**Motorised metal construction kit: wheeled robot figure**

**Who and why**
- Children of 8 and up who like bolting things together and want the result to move.
- Shops ask for a robot figure with head and arms that drives across a table.

**Volume and cost**
- 50,000 kits a year.
- Works cost no more than US$7 a kit, without cells.

**Use**
- Drives forward, stops and reverses on level tables and hard floors. Steering isn't needed.
- 0.1 to 0.3 m/s with fresh cells.
- Stands on a 5 degree slope, facing any way, and doesn't roll off when switched off.
- A child may hold the wheels still with the power on; nothing may get dangerously hot.
- Any wire within reach survives a 35 N tug.
- Built, taken apart and rebuilt by the child.

**Size and mass**
- Height 220 to 280 mm; width up to 90 mm; length up to 150 mm.
- Up to 300 g with cells.
- No loose piece longer than 160 mm, to suit our packing tray.

**Must fit**
- Our existing range: holes on a 12.7 mm pitch, M3.5 screws, nuts 6 mm across flats.
- The range's tools: a driver with a 3 mm blade and a flat spanner.
- 3 V supply from AA cells (IEC R6), changed without tools.

**Environment and standards**
- Dry rooms.
- Toy safety to ISO 8124-1 and IEC 62115.

**Our shop**
- We have moulding machines, a toolroom, presses, powder coating and assembly benches. Local firms offer turning, die casting, wire and spring work, laser cutting, rubber, plating, gear cutting, woodwork and stock electrical parts.

# The design

**What the brief really asks**

A tall, light figure has to stand on a small base. At 300 g it weighs 2.9 N, so strength hardly matters while it drives. What matters is where the mass sits, whether a child can bolt it up without aligning anything, and what happens when the wheels are held.

The 12.7 mm pitch is given, so I put the bolts, the axles and the worm's centre distance on it. Strips are 12.4 mm wide, which leaves 0.3 mm between neighbours one pitch apart. Holes are 4.3 mm, about 4.2 after coating.

**Three wheels or four**

Four wheels at the same track would resist tipping better. They also need a fourth wheel, tyre and insert, and on a rigid frame one wheel can hang in the air. Three always touch, so both driven wheels always carry load. I choose three, with the pair at the rear, and accept the narrower support.

The cells can't go low. Two AA cells need a box about 74 mm long, and between the front tyre and the rear gear there is only about 31 mm, with the worm in it; crosswise, the side strips stand 39.8 mm apart. So the box becomes the chest, and the centre of mass rises to about 100 mm, by my estimate nearly under the spine. With a 77.5 mm wheelbase and a 67.3 mm track, the edge of the support triangle passes 12.5 mm from that point. Right under the spine, that means tipping at atan(12.5/100), about 7 degrees, in the worst direction; the motor and rear wheels draw the centre a few millimetres back, which brings it nearer 8. That passes, but not by much.

**One worm instead of a gear train**

A 52.4 mm tyre covers 165 mm a turn, so 0.1 to 0.3 m/s means 36 to 109 rpm. A size 130 motor with a slow winding runs at 3,600 rpm, which calls for a ratio between 33 and 99. Spur gears would need two stages, with another shaft to align, and could let the robot roll when off. A single-start worm on 45 teeth does it in one step. Its lead angle is 3.9 degrees, well under the friction angle of dry acetal on nylon, so it locks.

The price is efficiency, about 24%. Rated axle torque is 0.6 mN m × 45 × 0.24 = 6.5 mN m, or 0.25 N at the tyre. Rolling at 3% of 2.65 N takes 0.08 N and friction in the axle holes about 0.04 N, so there is twice what is needed.

The centres are two pitches, 25.4 mm. Module 0.85 gives the gear a 38.25 mm pitch diameter and leaves the worm 12.55 mm, thick enough for a push-on boss inside. The gear's tip radius is 20 mm, so an axle 26.2 mm high keeps it 6.2 mm off the floor.

A child sets these centres by tightening two bolts, and clearance lets the bracket slide 0.7 mm each way. I therefore make the teeth deep and loose: 0.75 mm of tip room and about 0.38 mm of backlash. The bracket's two bolts share one line, which crosses the worm's axis level with the gear, so a slightly wrong lean barely changes the centres.

**Strips, and how few dies will do**

At this volume, progressive dies beat laser cutting, and the cost aim pushes me to use each die often. One red U-strip is the deck, the mouth and the back of the head. One black U-strip with two-hole lugs is both the crown and the motor bracket. Both arms are copies of one flat strip.

The rigid strips are DC01 steel, 0.76 mm thick and powder coated. A robot holds about 1,240 mm of strip; 1.0 mm sheet would add some 25 g and use up most of the mass margin.

The packing tray rules out one strip from foot to crown. Two 11-hole spine strips, 139.4 mm long, stand on a small foot, and 7-hole head strips carry on from the mouth to 247 mm. The foot is 12.96 mm wide, so that U-strips bolted to the front and back of the spine bring their lug holes onto one centre plane, where the head strips meet them.

The side strips fall 25 degrees to the rear and the fork 34 degrees to the front. That brings a five-hole and a four-hole strip to the same axle height from one shared bolt a side.

The arms must reach forward and also curve round to meet behind the neck. In 0.76 mm steel a 21 mm bend would strain the surface 1.8% and leave a set. In 0.2 mm spring steel it is 0.47% between holes, so the child bows a flat strip by hand. At the holes it is more; whether the arm springs flat there has to be worked out, or the bow widened.

**Wheels a thumb can fit**

Axles are 4 mm steel with three flats, cold formed and nickel plated. They turn directly in the strip holes, since loads of about 1 N don't justify bushes. Soft TPU hubs grip the flats, so there are no set screws. In the wheels and the gear only 6 mm of each bore grips, to keep the push near 30 N. Wheels are ABS, tyres TPE. Both rear wheels are fast on the axle; with no steering, a differential has no job.

**Held wheels, tugged wires**

Stalled, the bare motor draws 0.53 A. A resettable fuse of 1.5 ohm limits that to 3 / (5.66 + 1.5) = 0.42 A, trips at 0.4 A and holds the 0.12 A running current easily. Stall is only 5% above that trip, and worn cells fall below it: the motor may then go on making up to 0.4² × 5.66 = 0.9 W of heat, so the fuse must trip lower. It gets hot when tripped, so its legs hold it 1.4 mm off the tray floor. A two-pole slide switch gives forward, off and reverse.

Two 1.2 mm leads leave the top of the box, pass to the back of the spine, wind their slack on a small reel clear of the gear and drop into the motor cap. Box and motor are wired in the works, which saves a plug. At both ends I wind the leads round something solid instead of pinching them. In the box they turn 495 degrees round a post; at a friction of 0.4, a 35 N tug falls to 35 × e^(-3.46), about 1 N, at the solder. In the motor cap the bends at the slot and round the motor's rear bearing add up to some 300 degrees, which leaves about 4 N. The lead itself is weaker: 26 AWG, 0.13 mm² of soft copper at 220 MPa, breaks at about 28 N. It must become 24 AWG, about 45 N.

The battery lid slides 4 mm and lifts off after a thumb's press. Ribs stand proud of the plus contacts, so a reversed cell makes no contact.

**Building order**

The works delivers the wired power set, with tyres, inserts and bosses fitted. The child starts at the deck, foot and rear spine strip. The side strips and fork follow, then the gear with its axle, then the motor bracket. The rear wheels go on after that, because they hide the bracket's bolts. Front wheel, shoulders, chest, head and arms come last. Twenty-five M3.5 × 6 screws do everything except the reel, which takes one of 12 mm.

**Check against the brief**

- Height 247 mm (220 to 280), width 80.5 mm over the axle (up to 90), length about 131 mm with the tyres stretched on (up to 150): met.
- Mass 270 g, estimated from the pieces (up to 300): met.
- Longest loose piece 139.4 mm (up to 160): met.
- Speed 0.17 m/s at rated torque to 0.22 m/s free, calculated for fresh cells (0.1 to 0.3): met.
- Forward, stop, reverse; 3 V from two AA cells: met.
- Cell change without tools: the lid needs none, but the thumb force that frees its catch is to be tested.
- Dry rooms: met; the strips are coated, and the axles, screws and contacts plated.
- Range pitch, screws and nuts: met. Reach of the driver and spanner at every bolt, and repeated rebuilding by a child: to be tested.
- Standing on 5 degrees: tips at 7 to 8 by calculation, to be tested. The worm prevents rolling off.
- Heat with the wheels held, and the 35 N tug: to be tested with the lower fuse and thicker leads, which aren't in the model yet.
- ISO 8124-1 and IEC 62115: to be tested. The open gear and worm need a close look for fingers, and a guard if one can be caught; the arms' 0.2 mm edges must be made smooth.
- Cost: not costed; the pieces must be priced against US$7 before release. Shared dies, plain axle holes, three wheels and the missing plug all serve it.

The weakest point is the bolting. On each side a single bolt holds both the side strip and the fork strip to the deck, and the foot holds the deck and each spine strip with one bolt apiece, so friction alone keeps the pose. Standing, a chassis bolt carries about 25 N mm; tightened to 0.2 N m it should hold about 100. A hard push on the head will still fold the robot, and nuts without locking will work loose. Both stay open: these joints need a second bolt or a stop against turning, and the nuts a lock that a child can still undo.

design.py (build123d, millimetres) builds the pieces and their assembly, and ends with product, the parts list, where each made piece names the folder of its shop programs. Its other words: bodies: what moves as one, the first standing still; joins: how the copies of a body hold; joints: a tree, each at 0 in the pose drawn; stops: copies that meet at the end of a range; couples: gears, screws, belts and cables; rolls: how it runs on the floor; cables: drawn only; order: each copy with the way it comes from, and how far; show: about six seconds of the product at work; along: threaded on before the wire is fixed; yearly: how many are made in a year; spec: the ratings, loads, sizes and flows of such a product; drives: what moves each axis. Part 1 of 2:

FILE: design.py
"""Three-wheeled robot figure, bolted together from a motorised steel construction kit."""
import math

from build123d import *


# ---- Perforated strips
PITCH = 12.7
STRIP_W = 12.4
SHEET = 0.76
HOLE = 4.3
BEND_R = 0.6
LUG = 8.0  # outside of the web to the lug's hole: red and grey U-strips, eyes
SHORT_LUG = 7.2  # the same on the crown, the spine foot and the motor bracket
HEAD_HOLES, SPINE_HOLES, SIDE_HOLES, FORK_HOLES, ARM_HOLES = 7, 11, 5, 4, 9
SPAN = 39.8  # over the lugs of a three-hole U-strip
SHOULDER_SPAN = SPAN + 2 * PITCH
FOOT_SPAN = 2 * (LUG - 2 * SHEET)
# U-strips: span, holes in the web, web to first lug hole, holes in a lug
RED_U = (SPAN, 3, LUG, 1)
SHOULDER_U = (SHOULDER_SPAN, 5, LUG, 1)
CROWN_U = (SPAN, 3, SHORT_LUG, 2)  # a second one is the motor bracket
FOOT_U = (FOOT_SPAN, 1, SHORT_LUG, 1)
# Angle brackets: corner to first hole, holes in the upright leg
EYE_ANGLE = (LUG, 1)
ARM_SHEET = 0.2  # under the coat
ARM_FREE = 4  # holes ahead of the shoulder bolt
ARM_R = 21  # both arms are one flat strip, drawn as the builder bows it: at 0.47% of strain it springs flat again
ARM_REACH = SHOULDER_SPAN / 2 + ARM_SHEET
ARM_DROOP = 7

# ---- Bolts and nuts: M3.5 pan head to JIS B 1111, nut to ISO 4032; the kit has a driver with a 3 mm blade and a flat spanner
BOLT_D, BOLT_PITCH, BOLT_L = 3.5, 0.6, 6
LONG_BOLT_L = 12  # through the lead winder
BOLT_HEAD_D, BOLT_HEAD_H = 6, 2.3
RECESS_D, RECESS_W, RECESS_DEPTH = 3.9, 0.8, 1.9
NUT_AF, NUT_H = 6, 2.8  # only friction locks them: the kit is made to be taken apart

# ---- Axles and the soft hubs that grip their three flats
AXLE_D, AXLE_FLAT = 4, 1.5  # over the corners; axis to flat. As in all such kits, they run straight in the coated holes
AXLE_CHAMFER = 0.3
GRIP, GRIP_R = 0.2, 0.5  # height and radius of the rib that presses on each flat in a soft bore
SNUG = 0.02  # a side, of the rest of that bore
GRIP_L, GUIDE_PLAY = 6, 0.03  # hubs grip over this length and only guide the axle in the rest, so that a thumb (30 N) pushes it through
BARB_H, BARB_L = 0.35, 1.3  # locks a boss or insert in its seat
END_PLAY = 0.2  # set by pushing the collars along
KEYS, KEY_W, KEY_H = 4, 1.4, 0.6  # keys on inserts and bosses
COLLAR_D, COLLAR_L, COLLAR_RIM_D, COLLAR_RIM_L = 8.4, 6.4, 9.6, 1.2
COLLAR_FLARE = 0.2
BOSS_D, BOSS_L, BOSS_SHANK_D = 9.4, 7.5, 6.2
BARB_ROOM_D, BARB_ROOM_L = BOSS_SHANK_D + 2 * BARB_H + 0.2, BARB_L + 0.1
DRAFT = 1

# ---- Wheel and tyre
RIM_R, RIM_W, RIM_WALL = 23, 11.8, 1.5
RIM_DRAFT = 0.15
RIM_STEP, RIM_STEP_L = 0.35, 1.1  # inside each edge
BEAD_H, BEAD_W = 0.6, 2  # keeps the tyre on
RING_R, RING_W = 19.4, 2.8
SPOKES, SPOKE_W, SPOKE_T, SPOKE_ROOT_T = 6, 3.8, 1.8, 3.4
BLEND_R, BLEND_T = 1.8, 1.1  # between spokes and ring
HUB_D, HUB_L, HUB_BAND_D, HUB_BAND_W = 11.2, 12.8, 13.6, 4.2
INSERT_D, BORE_TAPER = 7.4, 0.07
TYRE_R, TYRE_W, TYRE_SHOULDER_R = 26.2, 11.4, 24.1
TYRE_STRETCH = 0.5  # it is moulded this much under the rim's radius
TREADS, TREAD_W, TREAD_DEPTH, TREAD_SWEEP = 18, 0.6, 0.35, 35

# ---- Worm drive
MODULE, TEETH, PRESSURE_ANGLE = 0.85, 45, 14.5  # one start: 45 to 1, or 79 rpm and 0.22 m/s at the unloaded wheels
# The motor's bracket can slide 0.7 each way on its bolts, the pilot 0.05 in it, and the teeth push the axle 0.1 away.
# So the teeth are deep and loose: they bind only 0.7 nearer than CENTRES, and stay in contact to 0.88 further.
CENTRES = 2 * PITCH
LEAD = math.pi * MODULE
TOOTH_PLAY, GROOVE_PLAY, TIP_ROOM = 0.25, 0.25, 0.75  # less what the thread's slant takes, 0.38 of backlash
GEAR_D, GEAR_FACE = MODULE * (TEETH + 2), 2.8
GEAR_ROOT_D = MODULE * (TEETH - 2) - 2 * TIP_ROOM
GEAR_HUB_D, GEAR_HUB_L = 10, 4.4
GEAR_HOLES, GEAR_HOLE_D, GEAR_HOLE_START = 8, 4, -8
WORM_PITCH_D = 2 * CENTRES - MODULE * TEETH
WORM_D, WORM_L = WORM_PITCH_D + 2 * MODULE, 16.5
WORM_ROOT_D = WORM_PITCH_D - 2 * (MODULE + TIP_ROOM)
WORM_CHAMFER = 1.6  # down to the root, so that the thread runs out without a feather
WORM_BELOW = 12  # its lower end, under the line of the side strips
WORM_SHANK_L = 8
WORM_STEP = WORM_L - WORM_SHANK_L + BARB_ROOM_L  # in its bore, behind which the barb springs out
ADAPTER_D, ADAPTER_NECK_L, ADAPTER_PEG_L = 3.9, 5.3, 11  # it passes through the bracket's middle hole
ADAPTER_TAPER = 0.11  # a side, of its peg
ADAPTER_PRESS = 0.04  # on the motor shaft's diameter

# ---- Motor, size 130 with side terminals
MOTOR_D, MOTOR_FLATS, MOTOR_L, MOTOR_END_L = 20.1, 15.1, 25, 5
MOTOR_BOSS_D, MOTOR_BOSS_H = 6.1, 1.6
SHAFT_D, SHAFT_L = 2, 10
KNURL_D, KNURL_L, KNURL_TEETH = 2.16, 3.8, 12  # bites into the adapter
TAB_Y, TAB_OUT, TAB_H, TAB_T, TAB_Z = 2.5, 1.5, 1.6, 0.4, 21.2
MOTOR_RPM, MOTOR_TORQUE, MOTOR_STALL = 3600, 0.0006, 0.0035  # a slow winding: unloaded rpm, rated and stalled N m
VOLTS, MOTOR_FREE_A, MOTOR_STALL_A = 3, 0.03, 0.53
WORM_EFFICIENCY = 0.24  # acetal on nylon, dry, at a lead angle of 3.9 degrees
CAPACITOR_D, CAPACITOR_L, CAPACITOR_WIRE = 1.5, 3, 0.45

# ---- Motor case and cap
CASE_D, CASE_FLATS, CASE_H, CASE_FLOOR = 23.2, 18, 20.5, 1.5
CASE_PLAY, CASE_DRAFT, CASE_CORNER = 0.1, 0.5, 2
CASE_FOOT_W, CASE_HOLE, FOOT_BLEND = 10.6, 3.9, 0.5
PILOT_D, PILOT_H, SHAFT_HOLE = 4.1, 0.7, 2.3  # centres the case in the bracket's middle hole, 4.2 with its coat
NOSE_D, NOSE_FLOOR, MOTOR_Z = 8.8, 0.9, 2.6  # the seat of the motor's front bearing, on whose rim the motor stands
CRUSH, CRUSH_R, CRUSH_TOP = 0.04, 0.5, 17  # four ribs in the case and two in the cap leave the motor no play
MOTOR_TOP = MOTOR_Z + MOTOR_L
BULGE_X, BULGE_W, LEDGE_H = 10.6, 15.2, 1.8  # the bulge holds the motor's terminals
CAP_H, CAP_WALL = 9.6, 1.2
DOME_D, DOME_H, RIDGE_W = 11.4, 2.2, 6.4
PIP_D, PIP_H = 5.6, 1
CASE_LEAN = (CASE_H - CASE_FLOOR) * math.tan(math.radians(CASE_DRAFT))
CASE_ROOM = (MOTOR_D + 2 * (CASE_PLAY + CASE_LEAN), MOTOR_FLATS + 2 * (CASE_PLAY + CASE_LEAN))  # at the seam
LEAD_D = 1.2
# The cap's slot for the leads is open from its rim, and a tongue on the case shuts it but for a way through the roof
CAP_SLOT_W, CAP_SLOT_Y, CAP_SLOT_PLAY = 3.4, 8.9, 0.08

# ---- Lead winder, on the back of the spine
WINDER_L, WINDER_W, WINDER_H, WINDER_FLANGE = 24.4, 13.2, 6, 1.2
WINDER_CORE_W, WINDER_SLOPE, WINDER_POCKET_D = 7.2, 0.15, 4.4
WINDER_HALF = (WINDER_L - WINDER_W) / 2

# ---- Battery box: x across, y up the chest, z forward from the spine
BOX_W, BOX_L, BOX_DEPTH, BOX_R, BOX_WALL = 34.4, 74.4, 17.6, 6.5, 1.3
BOX_EDGE_R = 0.8
TRAY_R = 8.4  # the back follows the cells
PAD_H, PAD_W, PAD_START = 1.3, 12, 5  # bears on the spine strip
PANEL_W, PANEL_L, PANEL_DEPTH = 18, 12, 0.25  # sunk in the back, behind the switch
SEAM = PAD_H + BOX_DEPTH / 2
FRONT = PAD_H + BOX_DEPTH
FLOOR = PAD_H + BOX_WALL
LID_L, LID_GAP, LID_PLAY = 58, 0.2, 0.12
LIP_T, LIP_H = 0.95, 2  # guides the lid
BOX_BOLTS = (22, 22 + 2 * PITCH)
BOX_BOLT_SEAT = FLOOR - 0.8  # sunk, so that the kit's short bolt runs right through its nut
CELL_D, CELL_L, CELL_X = 14.3, 50.3, 7.6  # IEC R6 (AA)
CELL_Z = FLOOR + 7.3
CONTACT_T, CONTACT_R, CONTACT_W, CONTACT_H = 0.3, 0.3, 7, 5.4
DIMPLE_D, DIMPLE_H = 3.2, 0.4  # meets a cell's pip, or seats a spring
CLIP_W, CLIP_L, CLIP_PINCH = 3.2, 4.2, 0.08
CLIP_FREE = 6  # degrees that a clip is bent further than it sits on its wall
SLOT_PLAY, TOOTH_BITE, TOOTH_L = 0.2, 0.1, 1.2  # a contact is pressed down between two ribs, and a tooth on each edge locks it there
SLOT_RIB_W, SLOT_RIB_PROUD, SLOT_RIB_TOP = 1.2, 0.7, 13.4  # they stand proud of the dimple, so a reversed cell makes no contact
TAG_L, TAG_Z, TAG_RIM, SOLDER_HOLE = 3.2, 8.5, 0.5, 1.6  # a terminal's tag stands free of the wall
MARK_L, MARK_W, MARK_DEPTH, MARK_X, MARK_INSET = 4, 1, 0.3, 5.2, 7  # the cells' poles, sunk in the floor
BRIDGE_HALF = CELL_X + CONTACT_W / 2
SPRING_D, SPRING_WIRE, SPRING_L, SPRING_FREE, SPRING_COILS = 5.4, 0.5, 4, 7.3, 3
WALL_TOP, WALL_HALF, WALL_DRAFT = 14.9, 12.5, 0.5  # the walls that carry the contacts
BAY_START = 3.2
BAY_END = BAY_START + 2 * CONTACT_T + DIMPLE_H + CELL_L + SPRING_L
PEG_W, PEG_H, PEG_PLAY, PEG_LIFT = 5.6, 1.4, 0.2, 0.08  # holds the lid's lower end
TONGUE_W, TONGUE_T, TONGUE_L, TONGUE_BEVEL = 5, 1.2, 2.9, 0.7  # holds its upper end, and dips between the cells
CATCH_H, CATCH_RAMP, BEAD_DROP, BEAD_DRAFT, CAP_BEAD_L = 0.7, 75, 0.8, 10, 1  # the catch on the tongue and the cap's bead
TONGUE_ROOM = 1.6  # under the tongue, in the wall between the bays
LID_TRAVEL = 4  # frees tongue and peg
GRIP_RIBS, GRIP_RIB_PITCH, GRIP_RIB_L, GRIP_RIB_W, GRIP_RIB_H, GRIP_RIB_TOP = 5, 2.9, 12.8, 1.2, 0.4, 51.4
ARROW_W, ARROW_H = 9.4, 2.8
SWITCH_Y, WINDOW_W, WINDOW_H = 64.9, 11.4, 5.4
SWITCH_L, SWITCH_W, SWITCH_H = 16, 7, 7
SWITCH_SEAT = FRONT - BOX_WALL - SWITCH_H
KNOB_W, KNOB_H, KNOB_L, KNOB_TRAVEL = 4.4, 4, 5.4, 3
LUG_X, LUG_Y, LUG_L, LUG_W, LUG_T = 3.5, 1.8, 3, 1.4, 0.4
NOTCH_X, NOTCH_W, NOTCH_H = -9, 3, LEAD_D + 0.1
POST_AT, POST_D, POST_WALL = (-9.6, 67.4), 6, 0.9  # the leads are wound round it, and it carries one end of the switch
INSIDE = BOX_W / 2 - BOX_WALL
CEILING = FRONT - BOX_WALL
TONGUE_TOP = CEILING - BEAD_DROP - 0.05
TONGUE_UNDER = TONGUE_TOP - TONGUE_T
TRAY_START = BOX_WALL + LID_PLAY
LIP_OUT = INSIDE - LID_PLAY
LIP_END = BOX_L - BOX_WALL - LID_PLAY
WALL_LEAN = math.tan(math.radians(WALL_DRAFT))
BAY_LEAN = (WALL_TOP - CELL_Z + CONTACT_H / 2) * WALL_LEAN - CLIP_PINCH  # each leg of a clip pinches its wall
CLIP_GAP = BAY_LEAN + BOX_WALL + CLIP_L * WALL_LEAN - CLIP_PINCH
CLIP_TOP = WALL_TOP - CELL_Z + 0.15
# The two bays, between their end walls at the height of the walls' tops
CELL_BAY = (BAY_START - BAY_LEAN, BAY_END + BAY_LEAN)
SWITCH_BAY = (CELL_BAY[1] + BOX_WALL, LIP_END - LIP_T)
# Where the solder goes: the switch's two rows of lugs, and the holes in the terminals' tags
LOW_ROW, HIGH_ROW, LUG_Z = SWITCH_Y - LUG_Y, SWITCH_Y + LUG_Y, SWITCH_SEAT - LUG_L
TAG_HOLE = CLIP_GAP + CONTACT_T / 2 + TAG_L - SOLDER_HOLE / 2 - TAG_RIM  # behind the contact's back
TAG_Y = BAY_END + TAG_HOLE

# ---- Resettable fuse: a disc that hangs by its legs under the switch
FUSE_D, FUSE_T, FUSE_WIRE, FUSE_PITCH = 7.4, 3.1, 0.5, 5.1
FUSE_HOLD, FUSE_TRIP, FUSE_OHMS = 0.2, 0.4, 1.5
FUSE_AIR = 1.4  # the disc is hot when it trips, so its legs hold it this far off the tray's floor
FUSE_AT = Vector(0, 67, FLOOR + FUSE_AIR + FUSE_T / 2)
STALL_A = VOLTS / (VOLTS / MOTOR_STALL_A + FUSE_OHMS)

# ---- Where things stand
RAKE = 25  # the side strips fall to the rear, and the motor leans back with them
CHASSIS_Z = TYRE_R + (SIDE_HOLES - 1) * PITCH * math.sin(math.radians(RAKE))
FORK_RAKE = math.degrees(math.asin((CHASSIS_Z - TYRE_R) / ((FORK_HOLES - 1) * PITCH)))
DECK_Z = CHASSIS_Z + LUG
SPINE_Z = DECK_Z + SHORT_LUG
WINDER_Z = SPINE_Z + 4 * PITCH
SHOULDER_Z = SPINE_Z + 6 * PITCH
MOUTH_Z = SPINE_Z + 8 * PITCH
NAPE_Z, EYE_Z, BROW_Z = (MOUTH_Z + n * PITCH for n in (2, 3, 4))
BOX_Z = SPINE_Z + 3 * PITCH - BOX_BOLTS[0]
HALF = SPAN / 2
SPINE_Y = FOOT_SPAN / 2
REAR_COLLAR_X = HALF + SHEET + END_PLAY  # collars behind the rear wheels
FRONT_COLLAR_X = HALF + 2 * SHEET + END_PLAY
WHEEL_X = REAR_COLLAR_X + COLLAR_L + HUB_L / 2  # on this narrow track a wheel lifts at a side slope of 8.4 degrees
REAR_AXLE_L, FRONT_AXLE_L = 80.5, 56
REAR_TURN = 180 - RAKE - 20 * 360 / TEETH  # a tooth points at the worm
FRONT_TURN = 28

X, Y, Z = Vector(1, 0, 0), Vector(0, 1, 0), Vector(0, 0, 1)
AFT = Y.rotate(Axis.X, -RAKE)  # along the side strips
UP = Z.rotate(Axis.X, -RAKE)  # along the motor
FORE = (-Y).rotate(Axis.X, FORK_RAKE)  # along the fork
ARM_BACK = Y.rotate(Axis.X, ARM_DROOP)
CHASSIS = Z * CHASSIS_Z
MESH = CHASSIS + AFT * 2 * PITCH  # on the worm's axis, level with the gear
REAR = MESH + AFT * CENTRES
FORK_END = CHASSIS + FORE * (FORK_HOLES - 1) * PITCH
MOTOR_SEAT = MESH + UP * (PITCH + SHORT_LUG)
SHOULDER = Z * SHOULDER_Z
BASE = (Align.CENTER, Align.CENTER, Align.MIN)


def centred(count, pitch=PITCH):
    return [(n - (count - 1) / 2) * pitch for n in range(count)]


def block(x0, x1, y0, y1, z0, z1, draft=DRAFT):
    """A moulded block that has its full size at z0 and narrows toward z1."""
    with BuildPart() as part:
        with BuildSketch(Plane.XY.offset(z0)):
            with Locations(((x0 + x1) / 2, (y0 + y1) / 2)):
                Rectangle(abs(x1 - x0), abs(y1 - y0))
        extrude(amount=z1 - z0, taper=draft)
    return part.part


def turned(*points):
    """The half section (radius, height) of a round body."""
    with BuildSketch(Plane.XZ) as section:
        with BuildLine():
            Polyline(*points, close=True)
        make_face()
    return section.sketch


# ======== Steel strips: each lies along y, with its outer face on z = 0

def strip(holes):
    with BuildPart() as part:
        with BuildSketch():
            with Locations((0, (holes - 1) * PITCH / 2)):
                SlotCenterToCenter((holes - 1) * PITCH, STRIP_W, rotation=90)
                with GridLocations(0, PITCH, 1, holes):
                    Circle(HOLE / 2, mode=Mode.SUBTRACT)
        extrude(amount=SHEET)
    return part.part


def folded(path, thickness, radius):
    """Side view of a sheet whose middle runs along path (y, z), with square bends."""
    with BuildSketch(Plane.YZ) as side:
        with BuildLine():
            FilletPolyline(*path, radius=radius + thickness / 2)
        trace(line_width=thickness)
    return side.sketch


def u_strip(span, web_holes, lug, lug_holes):
    tip = lug + (lug_holes - 1) * PITCH + STRIP_W / 2
    y = (span - SHEET) / 2
    with BuildPart() as part:
        extrude(folded([(-y, tip), (-y, SHEET / 2), (y, SHEET / 2), (y, tip)], SHEET, BEND_R), STRIP_W / 2, both=True)
        with BuildSketch(Plane.XZ):
            SlotOverall(2 * tip, STRIP_W, rotation=90)
            with Locations(*[(0, lug + n * PITCH) for n in range(lug_holes)]):
                Circle(HOLE / 2, mode=Mode.SUBTRACT)
        extrude(amount=span, both=True, mode=Mode.INTERSECT)
        with GridLocations(0, PITCH, 1, web_holes):
            Hole(HOLE / 2, SHEET)
    return part.part


def angle_bracket(lug, upright_holes):
    toe = lug + STRIP_W / 2
    tip = toe + (upright_holes - 1) * PITCH
    with BuildPart() as part:
        extrude(folded([(SHEET / 2, tip), (SHEET / 2, SHEET / 2), (toe, SHEET / 2)], SHEET, BEND_R), STRIP_W / 2, both=True)
        for plane, end, holes in ((Plane.XZ, tip, upright_holes), (Plane.XY, toe, 1)):
            with BuildSketch(plane):
                SlotOverall(2 * end, STRIP_W, rotation=90)
                with Locations(*[(0, lug + n * PITCH) for n in range(holes)]):
                    Circle(HOLE / 2, mode=Mode.SUBTRACT)
            extrude(amount=tip + 1, both=True, mode=Mode.INTERSECT)
    return part.part


def arm_bow():
    """From the shoulder hole: the straight run, the length of the bow, and how far back the outer face lies."""
    bow = math.pi / 2 * (ARM_R + ARM_SHEET / 2)
    run = (ARM_HOLES - ARM_FREE - 1) * PITCH - bow - (ARM_REACH - ARM_SHEET - ARM_R)
    return run, bow, run + ARM_R + ARM_SHEET


def make_arm_strip():
    run, bow, depth = arm_bow()
    hand, tip, mid = ARM_FREE * PITCH + STRIP_W / 2, ARM_REACH + STRIP_W / 2, ARM_SHEET / 2
    with BuildPart() as part:
        extrude(folded([(-hand, mid), (depth - mid, mid), (depth - mid, tip)], ARM_SHEET, ARM_R), STRIP_W / 2, both=True)
        for plane, end in ((Plane.XY, hand), (Plane.XZ, tip)):
            with BuildSketch(plane):
                SlotOverall(2 * end, STRIP_W, rotation=90)
            extrude(amount=hand + 1, both=True, mode=Mode.INTERSECT)
        for n in range(ARM_HOLES):
            along = (n - ARM_FREE) * PITCH
            swept = min(max(along - run, 0), bow)
            turn = 90 * swept / bow
            with Locations(Location((0, run, ARM_SHEET + ARM_R), (turn, 0, 0))):
                with Locations((0, along - run - swept, -ARM_R)):
                    Cylinder(HOLE / 2, 3, mode=Mode.SUBTRACT)
    return part.part


def make_head_strip():
    return strip(HEAD_HOLES)


def make_spine_strip():
    return strip(SPINE_HOLES)


def make_side_strip():
    return strip(SIDE_HOLES)


def make_fork_strip():
    return strip(FORK_HOLES)


def make_red_u_strip():
    return u_strip(*RED_U)


def make_shoulder_strip():
    return u_strip(*SHOULDER_U)


def make_crown():
    return u_strip(*CROWN_U)


def make_spine_foot():
    return u_strip(*FOOT_U)


def make_eye_bracket():
    return angle_bracket(*EYE_ANGLE)


def make_motor_bracket():
    return u_strip(*CROWN_U)


# ======== Fasteners

def pan_bolt(length):
    r, top = BOLT_HEAD_D / 2, BOLT_HEAD_H
    with BuildPart() as part:
        with BuildSketch(Plane.XZ):
            with BuildLine():
                Polyline((r, 1), (r, 0), (BOLT_D / 2, 0), (BOLT_D / 2, 0.4 - length), (BOLT_D / 2 - 0.4, -length), (0, -length), (0, top), (1.2, top))
                RadiusArc((1.2, top), (r, 1), 1.9)
            make_face()
        revolve(axis=Axis.Z)
        for plane in (Plane.XZ, Plane.YZ):  # cross recess
            with BuildSketch(plane):
                with Locations((0, top - RECESS_DEPTH / 2)):
                    Trapezoid(RECESS_D, RECESS_DEPTH, 55, rotation=180)
            extrude(amount=RECESS_W / 2, both=True, mode=Mode.SUBTRACT)
    return part.part


def make_bolt():
    return pan_bolt(BOLT_L)


def make_long_bolt():
    return pan_bolt(LONG_BOLT_L)


def make_nut():
    r = NUT_AF / 2
    with BuildPart() as part:
        with BuildSketch():
            RegularPolygon(r, 6, major_radius=False)
        extrude(amount=NUT_H)
        revolve(turned((BOLT_D / 2, 0), (r - 0.1, 0), (r + 0.6, 0.4), (r + 0.6, NUT_H - 0.4), (r - 0.1, NUT_H), (BOLT_D / 2, NUT_H)), Axis.Z, mode=Mode.INTERSECT)
    return part.part


# ======== Axles, hubs and wheels: each turns about z

def triflat(less=0.0, z=0.0):
    """The kit's axle section: round, with three flats."""
    with BuildSketch(Plane.XY.offset(z)) as section:
        Circle(AXLE_D / 2 - less)
        RegularPolygon(AXLE_FLAT - less, 3, major_radius=False, rotation=30, mode=Mode.INTERSECT)
    return section.sketch


def soft_bore():
    """The axle's section, less the three ribs that grip it."""
    with BuildSketch() as section:
        add(triflat(SNUG))
        with PolarLocations(AXLE_FLAT + GRIP_R - GRIP, 3, start_angle=90):
            Circle(GRIP_R, mode=Mode.SUBTRACT)
    return section.sketch


def guide_bore(mouth, end):
    """Frees a soft bore from its mouth to GRIP_L before its end, where a ramp leads the axle onto the ribs."""
    way = math.copysign(1, end - mouth)
    grip = end - way * GRIP_L
    with BuildPart() as part:
        loft([triflat(less, z).face() for less, z in ((-GUIDE_PLAY, mouth), (-GUIDE_PLAY, grip - way * 0.8), (GRIP + 0.05, grip))], ruled=True)
    return part.part


def keyed(diameter, z=0.0):
    """The keyed section of an insert or boss, or of its seat."""
    with BuildSketch(Plane.XY.offset(z)) as section:
        Circle(diameter / 2)
        with PolarLocations(diameter / 2, KEYS):
            Rectangle(2 * KEY_H, KEY_W)
    return section.sketch


def axle(length):
    with BuildPart() as part:
        Cylinder(AXLE_D / 2, length)
        chamfer(part.edges().filter_by(GeomType.CIRCLE), AXLE_CHAMFER)
        extrude(triflat(), length, both=True, mode=Mode.INTERSECT)
    return part.part


def make_rear_axle():
    return axle(REAR_AXLE_L)


def make_front_axle():
    return axle(FRONT_AXLE_L)


def lead_in(z, way):
    """The cone at the mouth of a three-sided bore."""
    return turned((0, z), (AXLE_D / 2 + 0.15, z), (AXLE_FLAT - 0.3, z + way * 0.8), (0, z + way * 0.8))


def make_collar():
    r, rim = COLLAR_D / 2, COLLAR_RIM_D / 2
    with BuildPart() as part:
        revolve(turned((0, 0), (rim, 0), (rim - 0.05, COLLAR_RIM_L), (r + 0.1, COLLAR_RIM_L), (r, COLLAR_L - 2.4), (r + COLLAR_FLARE, COLLAR_L - 0.9),
                       (r + COLLAR_FLARE - 0.02, COLLAR_L), (0, COLLAR_L)), Axis.Z)
        fillet(part.edges().group_by(Axis.Z)[-1], 0.7)
        extrude(soft_bore(), COLLAR_L, mode=Mode.SUBTRACT)
        revolve(lead_in(0, 1), Axis.Z, mode=Mode.SUBTRACT)
    return part.part


def both_sides(half):
    return half + [(r, -z) for r, z in reversed(half) if z]


def hub_waist():
    """The ring in the middle of a wheel's bore, which the insert's groove snaps on."""
    r = INSERT_D / 2 - BORE_TAPER
    return [(r - BARB_H, 0), (r - BARB_H, BARB_L / 2), (r, BARB_L / 2 + BARB_H)]


def make_hub_insert():
    r = INSERT_D / 2
    with BuildPart() as part:
        revolve(turned(*both_sides(hub_waist() + [(r, HUB_L / 2), (0, HUB_L / 2)])), Axis.Z)
        chamfer(part.edges().group_by(Axis.Z)[-1], BARB_H + 0.15)
        with PolarLocations(r, KEYS):
            with Locations((0, 0, -HUB_L / 2)):
                Box(2 * KEY_H, KEY_W, HUB_L / 2, align=BASE)
        extrude(soft_bore(), HUB_L, both=True, mode=Mode.SUBTRACT)
        add(guide_bore(-HUB_L / 2, HUB_L / 2), mode=Mode.SUBTRACT)
        revolve(lead_in(-HUB_L / 2, 1), Axis.Z, mode=Mode.SUBTRACT)
    return part.part


def boss(shank):
    """The head stands on z = 0; the keyed shank points down and ends in a barb."""
    r = BOSS_SHANK_D / 2
    with BuildPart() as part:
        Cone(BOSS_D / 2 + 0.07, BOSS_D / 2 - 0.07, BOSS_L, align=BASE)
        fillet(part.edges().group_by(Axis.Z)[-1], 0.3)
        extrude(keyed(BOSS_SHANK_D), BARB_L - shank)
        revolve(turned((0, BARB_L - shank), (r + BARB_H, BARB_L - shank), (r + BARB_H, BARB_L - shank - 0.3), (r - 0.2, -shank), (0, -shank)), Axis.Z)
        extrude(soft_bore(), BOSS_L + shank, both=True, mode=Mode.SUBTRACT)
        revolve(lead_in(BOSS_L, -1), Axis.Z, mode=Mode.SUBTRACT)
    return part.part


def make_gear_boss():
    with BuildPart() as part:
        add(boss(GEAR_HUB_L))
        add(guide_bore(BOSS_L, -GEAR_HUB_L), mode=Mode.SUBTRACT)
    return part.part


def make_worm_boss():
    return boss(WORM_SHANK_L)


def rim_seat(less=0.0):
    """The rim's outside, from its bead to its edge."""
    r = RIM_R - less
    return [(r + RIM_DRAFT + BEAD_H, 0), (r + RIM_DRAFT + BEAD_H - 0.05, BEAD_W / 2 - 0.4), (r + RIM_DRAFT, BEAD_W / 2), (r, RIM_W / 2)]


def make_wheel():
    inside, hub, band = RIM_R - RIM_WALL, HUB_D / 2, HUB_BAND_D / 2
    with BuildPart() as part:
        step = [(inside + RIM_STEP, RIM_W / 2), (inside + RIM_STEP - 0.05, RIM_W / 2 - RIM_STEP_L), (inside - 0.05, RIM_W / 2 - RIM_STEP_L)]
        revolve(turned(*both_sides(rim_seat() + step + [(inside - 0.3, RING_W / 2), (RING_R + 0.1, RING_W / 2), (RING_R, 0)])), Axis.Z)
        revolve(turned(*both_sides([(band, 0), (band - 0.1, HUB_BAND_W / 2), (hub + 0.1, HUB_BAND_W / 2), (hub, HUB_L / 2), (0, HUB_L / 2)])), Axis.Z)
        rounds = part.edges().filter_by(GeomType.CIRCLE)
        fillet([e for e in rounds if abs(e.center().Z) > RIM_W / 2 - 0.1 or abs(e.radius - RING_R - 0.1) < 0.01 or abs(e.radius - band + 0.1) < 0.01], 0.45)
        with BuildPart(mode=Mode.PRIVATE) as spoke:
            for r, deep in ((hub, SPOKE_ROOT_T), (RING_R + 1, SPOKE_T)):
                with BuildSketch(Plane.YZ.offset(r)):
                    with BuildLine():
                        Polyline(*both_sides([(SPOKE_W / 2, 0), (SPOKE_W / 2 - 0.1, deep / 2 - 0.5), (SPOKE_W / 2 - 0.7, deep / 2),
                                              (0.7 - SPOKE_W / 2, deep / 2), (0.1 - SPOKE_W / 2, deep / 2 - 0.5), (-SPOKE_W / 2, 0)]), close=True)
                    make_face()
            loft(ruled=True)
        with PolarLocations(0, SPOKES):
            add(spoke.part)
        with BuildSketch() as blends:
            Circle(RING_R + 0.6)
            Circle(RING_R + 0.2, mode=Mode.SUBTRACT)
            with PolarLocations(0, SPOKES // 2, angular_range=180):
                Rectangle(2 * RING_R + 0.8, SPOKE_W - 0.5)
            fillet([v for v in blends.vertices() if abs(Vector(v).length - RING_R - 0.2) < 0.01 and abs(v.Y) > 0.01], BLEND_R)
        extrude(amount=BLEND_T / 2, both=True)
        revolve(turned(*both_sides(hub_waist() + [(INSERT_D / 2, HUB_L / 2), (0, HUB_L / 2)])), Axis.Z, mode=Mode.SUBTRACT)
        with PolarLocations(INSERT_D / 2, KEYS):
            add(block(-KEY_H, KEY_H, -KEY_W / 2, KEY_W / 2, 0, -HUB_L / 2, -0.6), mode=Mode.SUBTRACT)
    return part.part


def make_tyre():
    edge, shoulder = TYRE_W / 2, TYRE_SHOULDER_R
    seat = rim_seat(TYRE_STRETCH)[:-1] + [(RIM_R - TYRE_STRETCH, edge)]
    out, floor = edge + 0.3, shoulder - TREAD_DEPTH - 0.3
    sweep = math.tan(math.radians(TREAD_SWEEP)) * (out + 1)
    with BuildPart() as chevron:
        with BuildSketch(Plane.XZ):  # the layer that the tread is cut in
            with BuildLine():
                ThreePointArc((floor, out), (TYRE_R - TREAD_DEPTH, 0), (floor, -out))
                Polyline((floor, out), (TYRE_R + 1, out), (TYRE_R + 1, -out), (floor, -out))
            make_face()
        revolve(axis=Axis.Z, revolution_arc=30)
        with BuildSketch(Plane.YZ):
            with BuildLine():
                vee = [(1 + sweep, out + 1), (1, 0), (1 + sweep, -out - 1)]
                Polyline(*vee, *[(y + TREAD_W, z) for y, z in reversed(vee)], close=True)
            make_face()
        extrude(amount=TYRE_R + 2, mode=Mode.INTERSECT)
    with BuildPart() as part:
        with BuildSketch(Plane.XZ):
            with BuildLine():
                Polyline((shoulder, edge), *seat[::-1], *[(r, -z) for r, z in seat[1:]], (shoulder, -edge))
                ThreePointArc((shoulder, edge), (TYRE_R, 0), (shoulder, -edge))
            make_face()
            with Locations((TYRE_R, 0)):
                Rectangle(TREAD_DEPTH, TREAD_DEPTH, rotation=45, mode=Mode.SUBTRACT)  # centre groove
        revolve(axis=Axis.Z)
        with PolarLocations(0, TREADS):
            add(chevron.part, mode=Mode.SUBTRACT)
    return part.part


# ======== Worm drive

def tooth_flank(r):
    """Half the angle of an involute tooth at radius r, in degrees."""
    pitch_r, alpha = MODULE * TEETH / 2, math.radians(PRESSURE_ANGLE)
    here = math.acos(min(pitch_r * math.cos(alpha) / r, 1))
    return math.degrees((LEAD / 2 - TOOTH_PLAY) / 2 / pitch_r + math.tan(alpha) - alpha - math.tan(here) + here)


def make_gear():
    root, tip, step = GEAR_ROOT_D / 2, GEAR_D / 2, 360 / TEETH
    radii = (root, (root + tip) / 2, tip)
    with BuildPart() as part:
        with BuildSketch():
            with BuildLine():
                for n in range(TEETH):
                    rise, fall = ([(X * r).rotate(Axis.Z, n * step + side * tooth_flank(r)) for r in radii] for side in (-1, 1))
                    ThreePointArc(*rise)
                    Line(rise[-1], fall[-1])
                    ThreePointArc(*fall)
                    Line(fall[0], rise[0].rotate(Axis.Z, step))
            make_face()
            with PolarLocations(PITCH, GEAR_HOLES, start_angle=GEAR_HOLE_START):
                Circle(GEAR_HOLE_D / 2, mode=Mode.SUBTRACT)
        extrude(amount=GEAR_FACE)
        Cone(GEAR_HUB_D / 2 + 0.2, GEAR_HUB_D / 2, GEAR_HUB_L, align=BASE)
        fillet([e for e in part.edges().filter_by(GeomType.CIRCLE) if abs(e.radius - GEAR_HUB_D / 2) < 0.15 and e.is_closed], 0.6)
        extrude(keyed(BOSS_SHANK_D), GEAR_HUB_L, mode=Mode.SUBTRACT)
        with Locations((0, 0, GEAR_HUB_L)):
            Hole(BARB_ROOM_D / 2, BARB_ROOM_L)
    return part.part


def worm_groove(r):
    """Half the width of the thread's groove at radius r."""
    return (LEAD / 2 + GROOVE_PLAY) / 2 + (r - WORM_PITCH_D / 2) * math.tan(math.radians(PRESSURE_ANGLE))


def worm_grooves():
    """The right-handed groove, turn by turn; on +x it lies level with the gear's axis."""
    root, out = WORM_ROOT_D / 2, WORM_D / 2 + 0.2
    section = turned((root, -worm_groove(root)), (out, -worm_groove(out)), (out, worm_groove(out)), (root, worm_groove(root)))
    turn = Solid.sweep(section.face(), Edge.make_helix(LEAD, LEAD, WORM_PITCH_D / 2), is_frenet=True)
    return [Pos(0, 0, WORM_BELOW + n * LEAD) * turn for n in range(-5, 3)]


def make_worm():
    with BuildPart() as part:
        end, r = WORM_ROOT_D / 2 - 0.05, WORM_D / 2
        revolve(Rot(0, 0, 45) * turned((0, 0), (end, 0), (r, WORM_CHAMFER), (r, WORM_L - WORM_CHAMFER), (end, WORM_L), (0, WORM_L)), Axis.Z)
        for turn in worm_grooves():
            add(turn, mode=Mode.SUBTRACT)
        extrude(keyed(BOSS_SHANK_D, WORM_L), WORM_STEP - WORM_L, mode=Mode.SUBTRACT)
        Cone(BARB_ROOM_D / 2 + 0.1, BARB_ROOM_D / 2, WORM_STEP, align=BASE, mode=Mode.SUBTRACT)
    return part.part


def make_motor_adapter():
    """Gives the motor's shaft the kit's axle section: the neck stands on z = 0, the peg points down."""
    with BuildPart() as part:
        Cone(AXLE_D / 2, ADAPTER_D / 2, ADAPTER_NECK_L, align=BASE)
        fillet(part.edges().group_by(Axis.Z)[-1], 0.3)
        loft([triflat().face(), triflat(ADAPTER_TAPER, -ADAPTER_PEG_L).face()], ruled=True)
        chamfer(part.edges().group_by(Axis.Z)[0], 0.3)
        with Locations((0, 0, 0.1)):
            Cylinder((SHAFT_D - ADAPTER_PRESS) / 2, ADAPTER_NECK_L, align=BASE, mode=Mode.SUBTRACT)
        chamfer(part.edges().group_by(Axis.Z)[-1].sort_by(SortBy.RADIUS)[0], 0.3)
    return part.part


# ======== Motor unit: z runs up the motor from the underside of the case

def flatted(diameter, flats, z):
    with BuildSketch(Plane.XY.offset(z)) as section:
        Circle(diameter / 2)
        Rectangle(flats, diameter + 1, mode=Mode.INTERSECT)
    return section.sketch


def flatted_body(diameter, flats, z0, z1, draft, corner=0):
    """A flat-sided drum that has its size at z0 and narrows toward z1."""
    less = abs(z1 - z0) * math.tan(math.radians(draft))
    with BuildPart() as part:
        revolve(turned((0, z0), (diameter / 2, z0), (diameter / 2 - less, z1), (0, z1)), Axis.Z)
        with BuildSketch(Plane.XZ):
            with BuildLine():
                Polyline((-flats / 2, z0), (flats / 2, z0), (flats / 2 - less, z1), (less - flats / 2, z1), close=True)
            make_face()
        extrude(amount=diameter, both=True, mode=Mode.INTERSECT)
        if corner:
            fillet([e for e in part.edges() if abs(e.center().Z - (z0 + z1) / 2) < 1 and abs(e.center().Y) > 1], corner)
    return part.part


def make_motor():
    with BuildPart() as part:
        extrude(flatted(MOTOR_D, MOTOR_FLATS, 0), MOTOR_L - MOTOR_END_L)
        fillet(part.edges().group_by(Axis.Z)[0], 0.9)
        extrude(flatted(MOTOR_D - 0.4, MOTOR_FLATS - 0.4, MOTOR_L - MOTOR_END_L), MOTOR_END_L)  # brush cap
        with Locations((0, 0, -MOTOR_BOSS_H)):
            Cylinder(MOTOR_BOSS_D / 2, MOTOR_L + 2 * MOTOR_BOSS_H, align=BASE)  # both bearings
            Cylinder(SHAFT_D / 2 + 0.02, MOTOR_L + MOTOR_BOSS_H, align=BASE, mode=Mode.SUBTRACT)
        with Locations(*[(MOTOR_FLATS / 2, y, TAB_Z) for y in (-TAB_Y, TAB_Y)]):
            Box(2 * TAB_OUT, TAB_T, TAB_H)  # terminals
    return part.part


def make_motor_shaft():
    with BuildPart() as part:
        with Locations((0, 0, -SHAFT_L)):
            Cylinder(SHAFT_D / 2, SHAFT_L + MOTOR_L - 0.05, align=BASE)
        chamfer(part.edges().group_by(Axis.Z)[0], 0.2)
        with BuildSketch(Plane.XY.offset(0.8 - SHAFT_L)):
            with PolarLocations(KNURL_D / 2 - 0.2, KNURL_TEETH):
                RegularPolygon(0.2, 4)
        extrude(amount=KNURL_L)
    return part.part


def make_capacitor():
    with BuildPart() as part:
        Cylinder(CAPACITOR_D / 2, CAPACITOR_L)
        fillet(part.edges().filter_by(GeomType.CIRCLE), 0.5)
        Cylinder(CAPACITOR_WIRE / 2, 2 * TAB_Y - TAB_T)
    return part.part


def bulge(z0, z1, less=0.0):
    with BuildPart() as part:
        add(block(0, BULGE_X - less, less - BULGE_W / 2, BULGE_W / 2 - less, z0, z1, CASE_DRAFT))
        fillet([e for e in part.edges() if e.center().X > 1 and abs(e.center().Z - (z0 + z1) / 2) < 0.1], 0.6)
    return part.part


def cap_slot(less=0.0):
    """The slot in the back of the cap, from its rim up."""
    return block(less - CAP_SLOT_W / 2, CAP_SLOT_W / 2 - less, CAP_SLOT_Y, 3 * CASE_D, 0, CAP_H)


def make_motor_case():
    lead_in_r, lean = CASE_ROOM[0] / 2 + 0.2, CAP_H * math.tan(math.radians(CASE_DRAFT))
    with BuildPart() as tongue:
        revolve(turned((lead_in_r, 0), (CASE_D / 2, 0), (CASE_D / 2 - lean, CAP_H), (lead_in_r + lean, CAP_H)), Axis.Z)
        add(cap_slot(CAP_SLOT_PLAY), mode=Mode.INTERSECT)
    with BuildPart() as rib:
        revolve(turned((0, 1), (CRUSH_R, 1), (CRUSH_R, CRUSH_TOP), (0.1, CRUSH_TOP + 2), (0, CRUSH_TOP + 2)), Axis.Z)
    with BuildPart() as part:
        add(flatted_body(CASE_D + 2 * CASE_LEAN, CASE_FLATS + 2 * CASE_LEAN, 0, CASE_H, CASE_DRAFT, CASE_CORNER))
        with BuildPart():  # feet
            with BuildSketch():
                SlotCenterToCenter(2 * PITCH, CASE_FOOT_W)
            feet = extrude(amount=CASE_FLOOR)
            fillet(feet.edges().group_by(Axis.Z)[-1], 0.4)
        for side in (-1, 1):  # blends from the feet to the case
            with BuildSketch(Plane.XZ):
                with Locations((side * (CASE_FLATS / 2 + CASE_LEAN), CASE_FLOOR)):
                    Rectangle(2 * FOOT_BLEND, 2 * FOOT_BLEND)
                    with Locations((side * FOOT_BLEND, FOOT_BLEND)):
                        Circle(FOOT_BLEND, mode=Mode.SUBTRACT)
            extrude(amount=CASE_FOOT_W / 2 - 0.5, both=True)
        add(bulge(CASE_H - LEDGE_H, CASE_H))
        add(flatted_body(*CASE_ROOM, CASE_H, CASE_FLOOR, CASE_DRAFT), mode=Mode.SUBTRACT)
        fillet([e for e in part.edges(Select.LAST) if abs(e.center().Z - CASE_FLOOR) < 0.01], 0.5)
        add(flatted_body(*[size + 0.4 for size in CASE_ROOM], CASE_H, CASE_H - 1, 20), mode=Mode.SUBTRACT)  # lead-in
        for size, start in ((MOTOR_FLATS, 0), (MOTOR_D, 90)):
            with PolarLocations(size / 2 + CRUSH_R - CRUSH, 2, start_angle=start):
                add(rib.part)
        with Locations((0, 0, CASE_H)):
            add(tongue.part)
        bearing = MOTOR_BOSS_D / 2
        revolve(turned((0, -PILOT_H), (PILOT_D / 2 - 0.15, -PILOT_H), (PILOT_D / 2, -0.3), (PILOT_D / 2, 0), (NOSE_D / 2 + 0.1, 0), (NOSE_D / 2, MOTOR_Z), (0, MOTOR_Z)), Axis.Z)
        revolve(turned((0, NOSE_FLOOR), (bearing, NOSE_FLOOR), (bearing + 0.015, MOTOR_Z - 0.3), (bearing + 0.3, MOTOR_Z), (0, MOTOR_Z)), Axis.Z, mode=Mode.SUBTRACT)
        Hole(SHAFT_HOLE / 2, 2 * CASE_FLOOR)
        with GridLocations(2 * PITCH, 0, 2, 1):
            Hole(CASE_HOLE / 2, 2 * CASE_FLOOR)
    return part.part


def cap_dome(less, z0, z1):
    """The round boss on the cap with its pip, and the ridge that runs from it to the bulge."""
    with BuildPart() as part:
        revolve(turned((0, z0), (DOME_D / 2 - less, z0), (DOME_D / 2 - less - 0.1, z1), (0, z1)), Axis.Z)
        add(block(0, BULGE_X - 0.15 - less, less - RIDGE_W / 2, RIDGE_W / 2 - less, z0, z1, 2))
        if not less:
            fillet(part.faces().sort_by(Axis.Z)[-1].edges(), 0.5)
        with Locations((0, 0, z1)):
            Cone(PIP_D / 2 - less - 0.2, PIP_D / 2 - less - 0.3, PIP_H, align=BASE)
        fillet(part.edges().group_by(Axis.Z)[-1], 0.4)
    return part.part


def make_motor_cap():
    """Stands on the case's rim, which is its z = 0."""
    roof = CAP_H - CAP_WALL
    with BuildPart() as part:
        add(flatted_body(CASE_D, CASE_FLATS, 0, CAP_H, CASE_DRAFT, CASE_CORNER))
        add(bulge(0, CAP_H))
        fillet(part.faces().sort_by(Axis.Z)[-1].edges(), 0.4)
        add(cap_dome(0, CAP_H - 0.5, CAP_H + DOME_H))
        add(flatted_body(*CASE_ROOM, 0, roof, CASE_DRAFT), mode=Mode.SUBTRACT)
        add(bulge(0, roof, CAP_WALL - 0.1), mode=Mode.SUBTRACT)
        add(cap_dome(CAP_WALL, roof, roof + DOME_H), mode=Mode.SUBTRACT)
        r, low, top = MOTOR_BOSS_D / 2, MOTOR_TOP + MOTOR_BOSS_H + 0.3 - CASE_H, roof + DOME_H
        revolve(turned((r - 1, low), (r - 0.05, low), (r, top), (r - 1.05, top)), Axis.Z)  # keeps the leads from riding over the motor's rear bearing
        with PolarLocations(0, 2, start_angle=55):  # ribs that hold the motor down, clear of the leads
            add(block(MOTOR_BOSS_D / 2 + 2 * LEAD_D + 0.6, CASE_ROOM[0] / 2 + 0.3, -0.5, 0.5, roof, MOTOR_TOP - CRUSH - CASE_H))
        add(cap_slot(), mode=Mode.SUBTRACT)
    return part.part


def make_lead_winder():
    """Lies along y on z = 0; the leads' slack is wound between its flanges."""
    r, core, root = WINDER_W / 2, WINDER_CORE_W / 2, WINDER_FLANGE + WINDER_SLOPE
    with BuildSketch(Plane.XZ) as section:
        add(turned((0, 0), (r, 0), (r, WINDER_FLANGE), (core, root), (core, WINDER_H - root), (r, WINDER_H - WINDER_FLANGE), (r, WINDER_H), (0, WINDER_H)))
        fillet([v for v in section.vertices() if v.X > 1], 0.5)
    with BuildPart() as part:
        with BuildPart(mode=Mode.PRIVATE) as reel:
            revolve(section.sketch, Axis.Z)
        with GridLocations(0, 2 * WINDER_HALF, 1, 2):
            add(reel.part)
        with BuildPart(mode=Mode.PRIVATE) as flank:
            extrude(section.sketch, WINDER_HALF, both=True)
        with PolarLocations(0, 2):
            add(flank.part)
        with GridLocations(0, 2 * WINDER_HALF, 1, 2):
            Cone(WINDER_POCKET_D / 2, WINDER_POCKET_D / 2 - 0.1, WINDER_H - root, align=BASE, mode=Mode.SUBTRACT)
        Cone(CASE_HOLE / 2 + 0.06, CASE_HOLE / 2, WINDER_H, align=BASE, mode=Mode.SUBTRACT)
    return part.part


# ======== Battery box

def half_shell(half_width, y0, y1, z1, radius, soft_ends=(), end_radius=BOX_EDGE_R, z0=SEAM, draft=DRAFT):
    """Half of the box's rounded section, from z0 to z1; soft_ends: -1 rounds the lower end's edge, 1 the upper's."""
    with BuildPart() as part:
        add(block(-half_width, half_width, y0, y1, z0, z1, draft))
        fillet([e for e in part.edges().filter_by(Axis.Y) if abs(e.center().Z - z1) < 0.01], radius)
        for way in soft_ends:
            end = part.faces().sort_by(Axis.Y)[-1 if way > 0 else 0]
            fillet([e for e in end.edges() if abs(e.center().Z - z0) > 0.01], end_radius)
    return part.part


def tray_bay(ends, radius):
    return half_shell(LIP_OUT - LIP_T, *ends, FLOOR, radius, (-1, 1), 0.4, z0=WALL_TOP, draft=WALL_DRAFT)


def slot_rib(x, face, way, top):
    """A rib at x beside a contact whose back lies at y = face; way points into the cells' bay."""
    lean = (CELL_Z - FLOOR) * WALL_LEAN
    proud = CONTACT_T + DIMPLE_H + SLOT_RIB_PROUD + lean
    with BuildPart() as part:
        add(block(x - SLOT_RIB_W / 2, x + SLOT_RIB_W / 2, face - way * 0.6, face + way * proud, FLOOR - 0.1, top, WALL_DRAFT))
        chamfer(part.edges().group_by(Axis.Z)[-1], 0.3)
    return part.part

def make_battery_tray():
    step = CELL_BAY[0] - BOX_WALL - (WALL_TOP - SEAM) * WALL_LEAN
    with BuildPart() as part:
        add(half_shell(BOX_W / 2, TRAY_START, LID_L + 1, PAD_H, TRAY_R))
        add(half_shell(BOX_W / 2, CELL_BAY[1], BOX_L, PAD_H, BOX_R, (1,)))
        add(block(-PAD_W / 2, PAD_W / 2, PAD_START, CELL_BAY[1], PAD_H, 0, 10))
        with BuildSketch(Plane.XY.offset(PAD_H)):
            with Locations((0, (CELL_BAY[1] + BOX_L) / 2)):
                RectangleRounded(PANEL_W, PANEL_L, 1)
        extrude(amount=PANEL_DEPTH, mode=Mode.SUBTRACT)
        add(block(-LIP_OUT, LIP_OUT, step, LIP_END, SEAM, SEAM + LIP_H, WALL_DRAFT))
        add(block(-WALL_HALF, WALL_HALF, step, SWITCH_BAY[0] + 1, SEAM, WALL_TOP, WALL_DRAFT))
        add(tray_bay(CELL_BAY, TRAY_R - BOX_WALL), mode=Mode.SUBTRACT)
        add(tray_bay(SWITCH_BAY, BOX_R - 1), mode=Mode.SUBTRACT)
        add(block(-0.7, 0.7, BOX_BOLTS[0] + 6, BOX_BOLTS[1] - 6, FLOOR - 0.5, FLOOR + 4))  # rib between the cells
        add(block(-TONGUE_W / 2 - 0.8, TONGUE_W / 2 + 0.8, CELL_BAY[1] - 1, SWITCH_BAY[0] + 1, WALL_TOP, TONGUE_UNDER - TONGUE_ROOM), mode=Mode.SUBTRACT)
        add(block(-PEG_W / 2, PEG_W / 2, LID_PLAY, TRAY_START + 0.5, SEAM, SEAM - PEG_H))
        chamfer(part.faces().sort_by(Axis.Y)[0].edges().sort_by(Axis.Z)[0], 0.35)  # the peg's ramp draws the lid down
        add(block(NOTCH_X - NOTCH_W / 2, NOTCH_X + NOTCH_W / 2, SWITCH_BAY[1] - 1, BOX_L, FRONT, SEAM), mode=Mode.SUBTRACT)
        beside = CONTACT_W / 2 + SLOT_PLAY + SLOT_RIB_W / 2 - (CELL_Z - FLOOR) * WALL_LEAN
        for side in (-1, 1):
            add(slot_rib(side * (CELL_X + beside), BAY_END, -1, SLOT_RIB_TOP))
            add(slot_rib(side * (CELL_X - beside), BAY_END, -1, SLOT_RIB_TOP))
            add(slot_rib(side * (CELL_X + beside), BAY_START, 1, SLOT_RIB_TOP))
            add(slot_rib(side * (CELL_X - beside), BAY_START, 1, CELL_Z - CONTACT_H / 2))  # the bridge stands on it
        with BuildSketch(Plane.XY.offset(FLOOR)):
            ends = (BAY_START + MARK_INSET, BAY_END - MARK_INSET)
            with Locations(*[(x, y) for x in (-MARK_X, MARK_X) for y in ends]):
                Rectangle(MARK_L, MARK_W)
            with Locations((MARK_X, ends[0]), (-MARK_X, ends[1])):  # plus
                Rectangle(MARK_W, MARK_L)
        extrude(amount=-MARK_DEPTH, mode=Mode.SUBTRACT)
        with Locations((SWITCH_L / 2 - 1.2, SWITCH_Y, FLOOR)):
            Cone(1.2, 1, SWITCH_SEAT - FLOOR, align=BASE)  # post under the switch
        with BuildPart():
            with Locations((*POST_AT, FLOOR)):
                Cone(POST_D / 2 + 0.08, POST_D / 2, SWITCH_SEAT - FLOOR, align=BASE)
                Cone(POST_D / 2 - POST_WALL - 0.08, POST_D / 2 - POST_WALL, SWITCH_SEAT - FLOOR, align=BASE, mode=Mode.SUBTRACT)
        with Locations(*[(0, y, 0) for y in BOX_BOLTS]):
            Hole(CASE_HOLE / 2, FLOOR + 1)
            with Locations((0, 0, BOX_BOLT_SEAT)):
                Cylinder(BOLT_HEAD_D / 2 + 0.4, 2, align=BASE, mode=Mode.SUBTRACT)
    return part.part


def make_battery_lid():
    catch, tip = LID_L + LID_GAP + CAP_BEAD_L - BEAD_DROP * math.tan(math.radians(BEAD_DRAFT)), LID_L + TONGUE_L
    crest = catch + CATCH_H / math.tan(math.radians(CATCH_RAMP))
    with BuildPart() as tongue:
        with BuildSketch(Plane.YZ) as side:
            with BuildLine():
                Polyline((LID_L - 2.6, CEILING + 0.2), (LID_L - 1.4, TONGUE_UNDER), (tip, TONGUE_UNDER), (tip, TONGUE_TOP - 0.1), (crest + 0.2, TONGUE_TOP + CATCH_H),
                         (crest, TONGUE_TOP + CATCH_H), (catch, TONGUE_TOP), (LID_L - 0.3, TONGUE_TOP), (LID_L - 0.4, CEILING + 0.2), close=True)
            make_face()
            fillet(side.vertices().sort_by_distance((LID_L - 0.3, TONGUE_TOP))[0], 0.3)
        extrude(amount=TONGUE_W / 2, both=True)
        chamfer(tongue.edges().filter_by(Axis.Y).group_by(Axis.Z)[0], TONGUE_BEVEL)
    with BuildPart() as part:
        add(half_shell(BOX_W / 2, 0, LID_L, FRONT, BOX_R, (-1,)))
        add(half_shell(BOX_W / 2, 0, BOX_WALL, PAD_H, TRAY_R, (-1,)))  # covers the tray's end
        add(half_shell(INSIDE, BOX_WALL, LID_L + 1, CEILING, BOX_R - BOX_WALL, (-1,), 0.4), mode=Mode.SUBTRACT)
        add(tongue.part)
        with Locations((0, 0, SEAM - PEG_H - PEG_LIFT)):
            Box(PEG_W + 2 * PEG_PLAY, 2 * BOX_WALL + 1, PEG_LIFT + PEG_H + PEG_PLAY, align=BASE, mode=Mode.SUBTRACT)
        with BuildSketch(Plane.XY.offset(FRONT)):
            with Locations(*[(0, GRIP_RIB_TOP - n * GRIP_RIB_PITCH) for n in range(GRIP_RIBS)]):
                SlotOverall(GRIP_RIB_L, GRIP_RIB_W)
            arrow = GRIP_RIB_TOP - (GRIP_RIBS - 0.3) * GRIP_RIB_PITCH
            Polygon((-ARROW_W / 2, arrow), (0, arrow - ARROW_H), (ARROW_W / 2, arrow), align=None)
        extrude(amount=GRIP_RIB_H, taper=20)
    return part.part


def make_switch_cap():
    start, x, y = LID_L + LID_GAP, SWITCH_L / 2 + 0.1, SWITCH_W / 2 + 0.1
    with BuildPart() as part:
        add(half_shell(BOX_W / 2, start, BOX_L, FRONT, BOX_R, (1,)))
        add(half_shell(INSIDE, start - 1, BOX_L - BOX_WALL, CEILING, BOX_R - BOX_WALL, (1,), 0.35), mode=Mode.SUBTRACT)
        add(block(-TONGUE_W / 2 - 1, TONGUE_W / 2 + 1, start, start + CAP_BEAD_L, CEILING, CEILING - BEAD_DROP, BEAD_DRAFT))
        for side in (-1, 1):  # fence round the ends of the switch
            add(block(side * (x - 2), side * (x + 1.2), SWITCH_Y - y - 1.2, SWITCH_Y + y + 1.2, CEILING, CEILING - 2.5))
            add(block(side * CELL_X - 0.5, side * CELL_X + 0.5, BAY_END, SWITCH_Y - y - 1, CEILING, CELL_Z + CLIP_TOP + CONTACT_T + 0.05))  # keeps a terminal down
        add(block(-x, x, SWITCH_Y - y, SWITCH_Y + y, CEILING, CEILING - 3, -DRAFT), mode=Mode.SUBTRACT)
        with BuildSketch(Plane.XY.offset(CEILING)):
            with Locations((0, SWITCH_Y)):
                RectangleRounded(WINDOW_W, WINDOW_H, 0.7)
        extrude(amount=BOX_WALL, mode=Mode.SUBTRACT)
        add(block(NOTCH_X - NOTCH_W / 2, NOTCH_X + NOTCH_W / 2, BOX_L - 2, BOX_L + 1, SEAM, SEAM + NOTCH_H, 3), mode=Mode.SUBTRACT)
    return part.part


def contact_edge(half):
    """The +x edge of a contact, from the bottom up: its tooth has a ramp below and a square shoulder above."""
    tip = half + SLOT_PLAY + TOOTH_BITE
    return [(half, -CONTACT_H / 2), (half, 0.3), (tip, 0.3 + TOOTH_L), (tip, 0.6 + TOOTH_L), (half, 0.6 + TOOTH_L), (half, CONTACT_H / 2)]


def contact(half, dimples, *leg):
    """A contact whose back lies on z = 0. Its clip hooks over the wall, and leg (y, z) is the way on from there."""
    edge, top = contact_edge(half), CLIP_TOP + CONTACT_T / 2
    with BuildPart() as part:
        with BuildSketch():
            Polygon(*edge, *[(-x, y) for x, y in reversed(edge)], align=None)
        extrude(amount=CONTACT_T)
        extrude(folded([(0, CONTACT_T / 2), (top, CONTACT_T / 2), (top, leg[0][1]), *leg], CONTACT_T, CONTACT_R), CLIP_W / 2, both=True)
        for z, mode in ((CONTACT_T, Mode.ADD), (0, Mode.SUBTRACT)):
            with Locations(*[(x, 0, z) for x in dimples]):
                Cone(DIMPLE_D / 2 + DIMPLE_H, DIMPLE_D / 2, DIMPLE_H, align=BASE, mode=mode)
    return part.part


def make_terminal_plate():
    back, tag = -CLIP_GAP - CONTACT_T / 2, TAG_Z - CELL_Z
    with BuildPart() as part:
        add(contact(CONTACT_W / 2, [0], (tag, back), (tag, back - TAG_L)))
        with Locations(Location((0, tag, -TAG_HOLE), (90, 0, 0))):
            Hole(SOLDER_HOLE / 2, CONTACT_T)
    return part.part


def make_bridge_plate():
    with BuildPart() as part:
        add(contact(BRIDGE_HALF, [-CELL_X, CELL_X], (CLIP_TOP - CLIP_L, -CLIP_GAP - CONTACT_T / 2)))
        Hole(SOLDER_HOLE / 2, 2 * CONTACT_T)
    return part.part


def make_cell_spring():
    with BuildPart() as part:
        Cylinder(SPRING_D / 2, SPRING_L, align=BASE)
        Hole(SPRING_D / 2 - SPRING_WIRE, 2 * SPRING_L)
    return part.part


def make_cell():
    r, shoulder = CELL_D / 2, CELL_L - 1.2
    with BuildPart() as part:
        revolve(turned((0, 0), (r - 0.4, 0), (r, 0.5), (r, shoulder - 0.5), (r - 0.4, shoulder), (2.55, shoulder), (2.55, CELL_L), (0, CELL_L)), Axis.Z)
    return part.part


def make_switch_body():
    with BuildPart() as part:
        Box(SWITCH_L, SWITCH_W, SWITCH_H, align=BASE)
        with Locations((0, 0, SWITCH_H - 2)):
            Box(KNOB_W + 2 * KNOB_TRAVEL + 0.1, KNOB_H + 0.2, 2, align=BASE, mode=Mode.SUBTRACT)
        with Locations((0, 0, -LUG_L)):
            with GridLocations(LUG_X, 2 * LUG_Y, 3, 2):
                Box(LUG_W, LUG_T, LUG_L, align=BASE)
    return part.part


def make_switch_knob():
    with BuildPart() as part:
        with Locations((0, 0, SWITCH_H - 1.95)):
            Box(KNOB_W, KNOB_H, KNOB_L + 1.95, align=BASE)
        with Locations(*[(x, 0, SWITCH_H + KNOB_L) for x in centred(4, 0.95)]):
            Box(0.45, KNOB_H, 0.45, rotation=(0, 45, 0), mode=Mode.SUBTRACT)  # finger grip
    return part.part


def make_fuse():
    """One leg is hooked through the plus terminal's tag, and the other bent up to a middle lug of the switch."""
    lug, half = LOW_ROW - (LUG_T + FUSE_WIRE) / 2, FUSE_PITCH / 2
    hook, over = -CELL_X - SOLDER_HOLE / 2 + FUSE_WIRE, TAG_Z + (CONTACT_T + FUSE_WIRE) / 2
    to_tag = [(hook, TAG_Y, LUG_Z - 1), (hook, TAG_Y, over), (-CELL_X - CLIP_W / 2 - 0.4, TAG_Y, over)]
    with BuildPart() as part:
        Cylinder(FUSE_D / 2, FUSE_T)
        fillet(part.edges().filter_by(GeomType.CIRCLE), 1)
        for x, end in ((-half, to_tag), (half, [(0, lug, LUG_Z - 1), (0, lug, LUG_Z + 2)])):
            points = [(x, FUSE_AT.Y, FUSE_AT.Z), (x, lug, FUSE_AT.Z), *end]
            with BuildLine() as leg:
                FilletPolyline(*[Vector(point) - FUSE_AT for point in points], radius=FUSE_WIRE)
            with BuildSketch(Plane.XZ):
                with Locations((x, 0)):
                    Circle(FUSE_WIRE / 2)
            sweep(path=leg.line)
    return part.part


# ======== Assembly

def lay(origin, along, normal):
    """A place whose y runs along and whose z is the normal."""
    return Plane(origin, along.cross(normal), normal).location
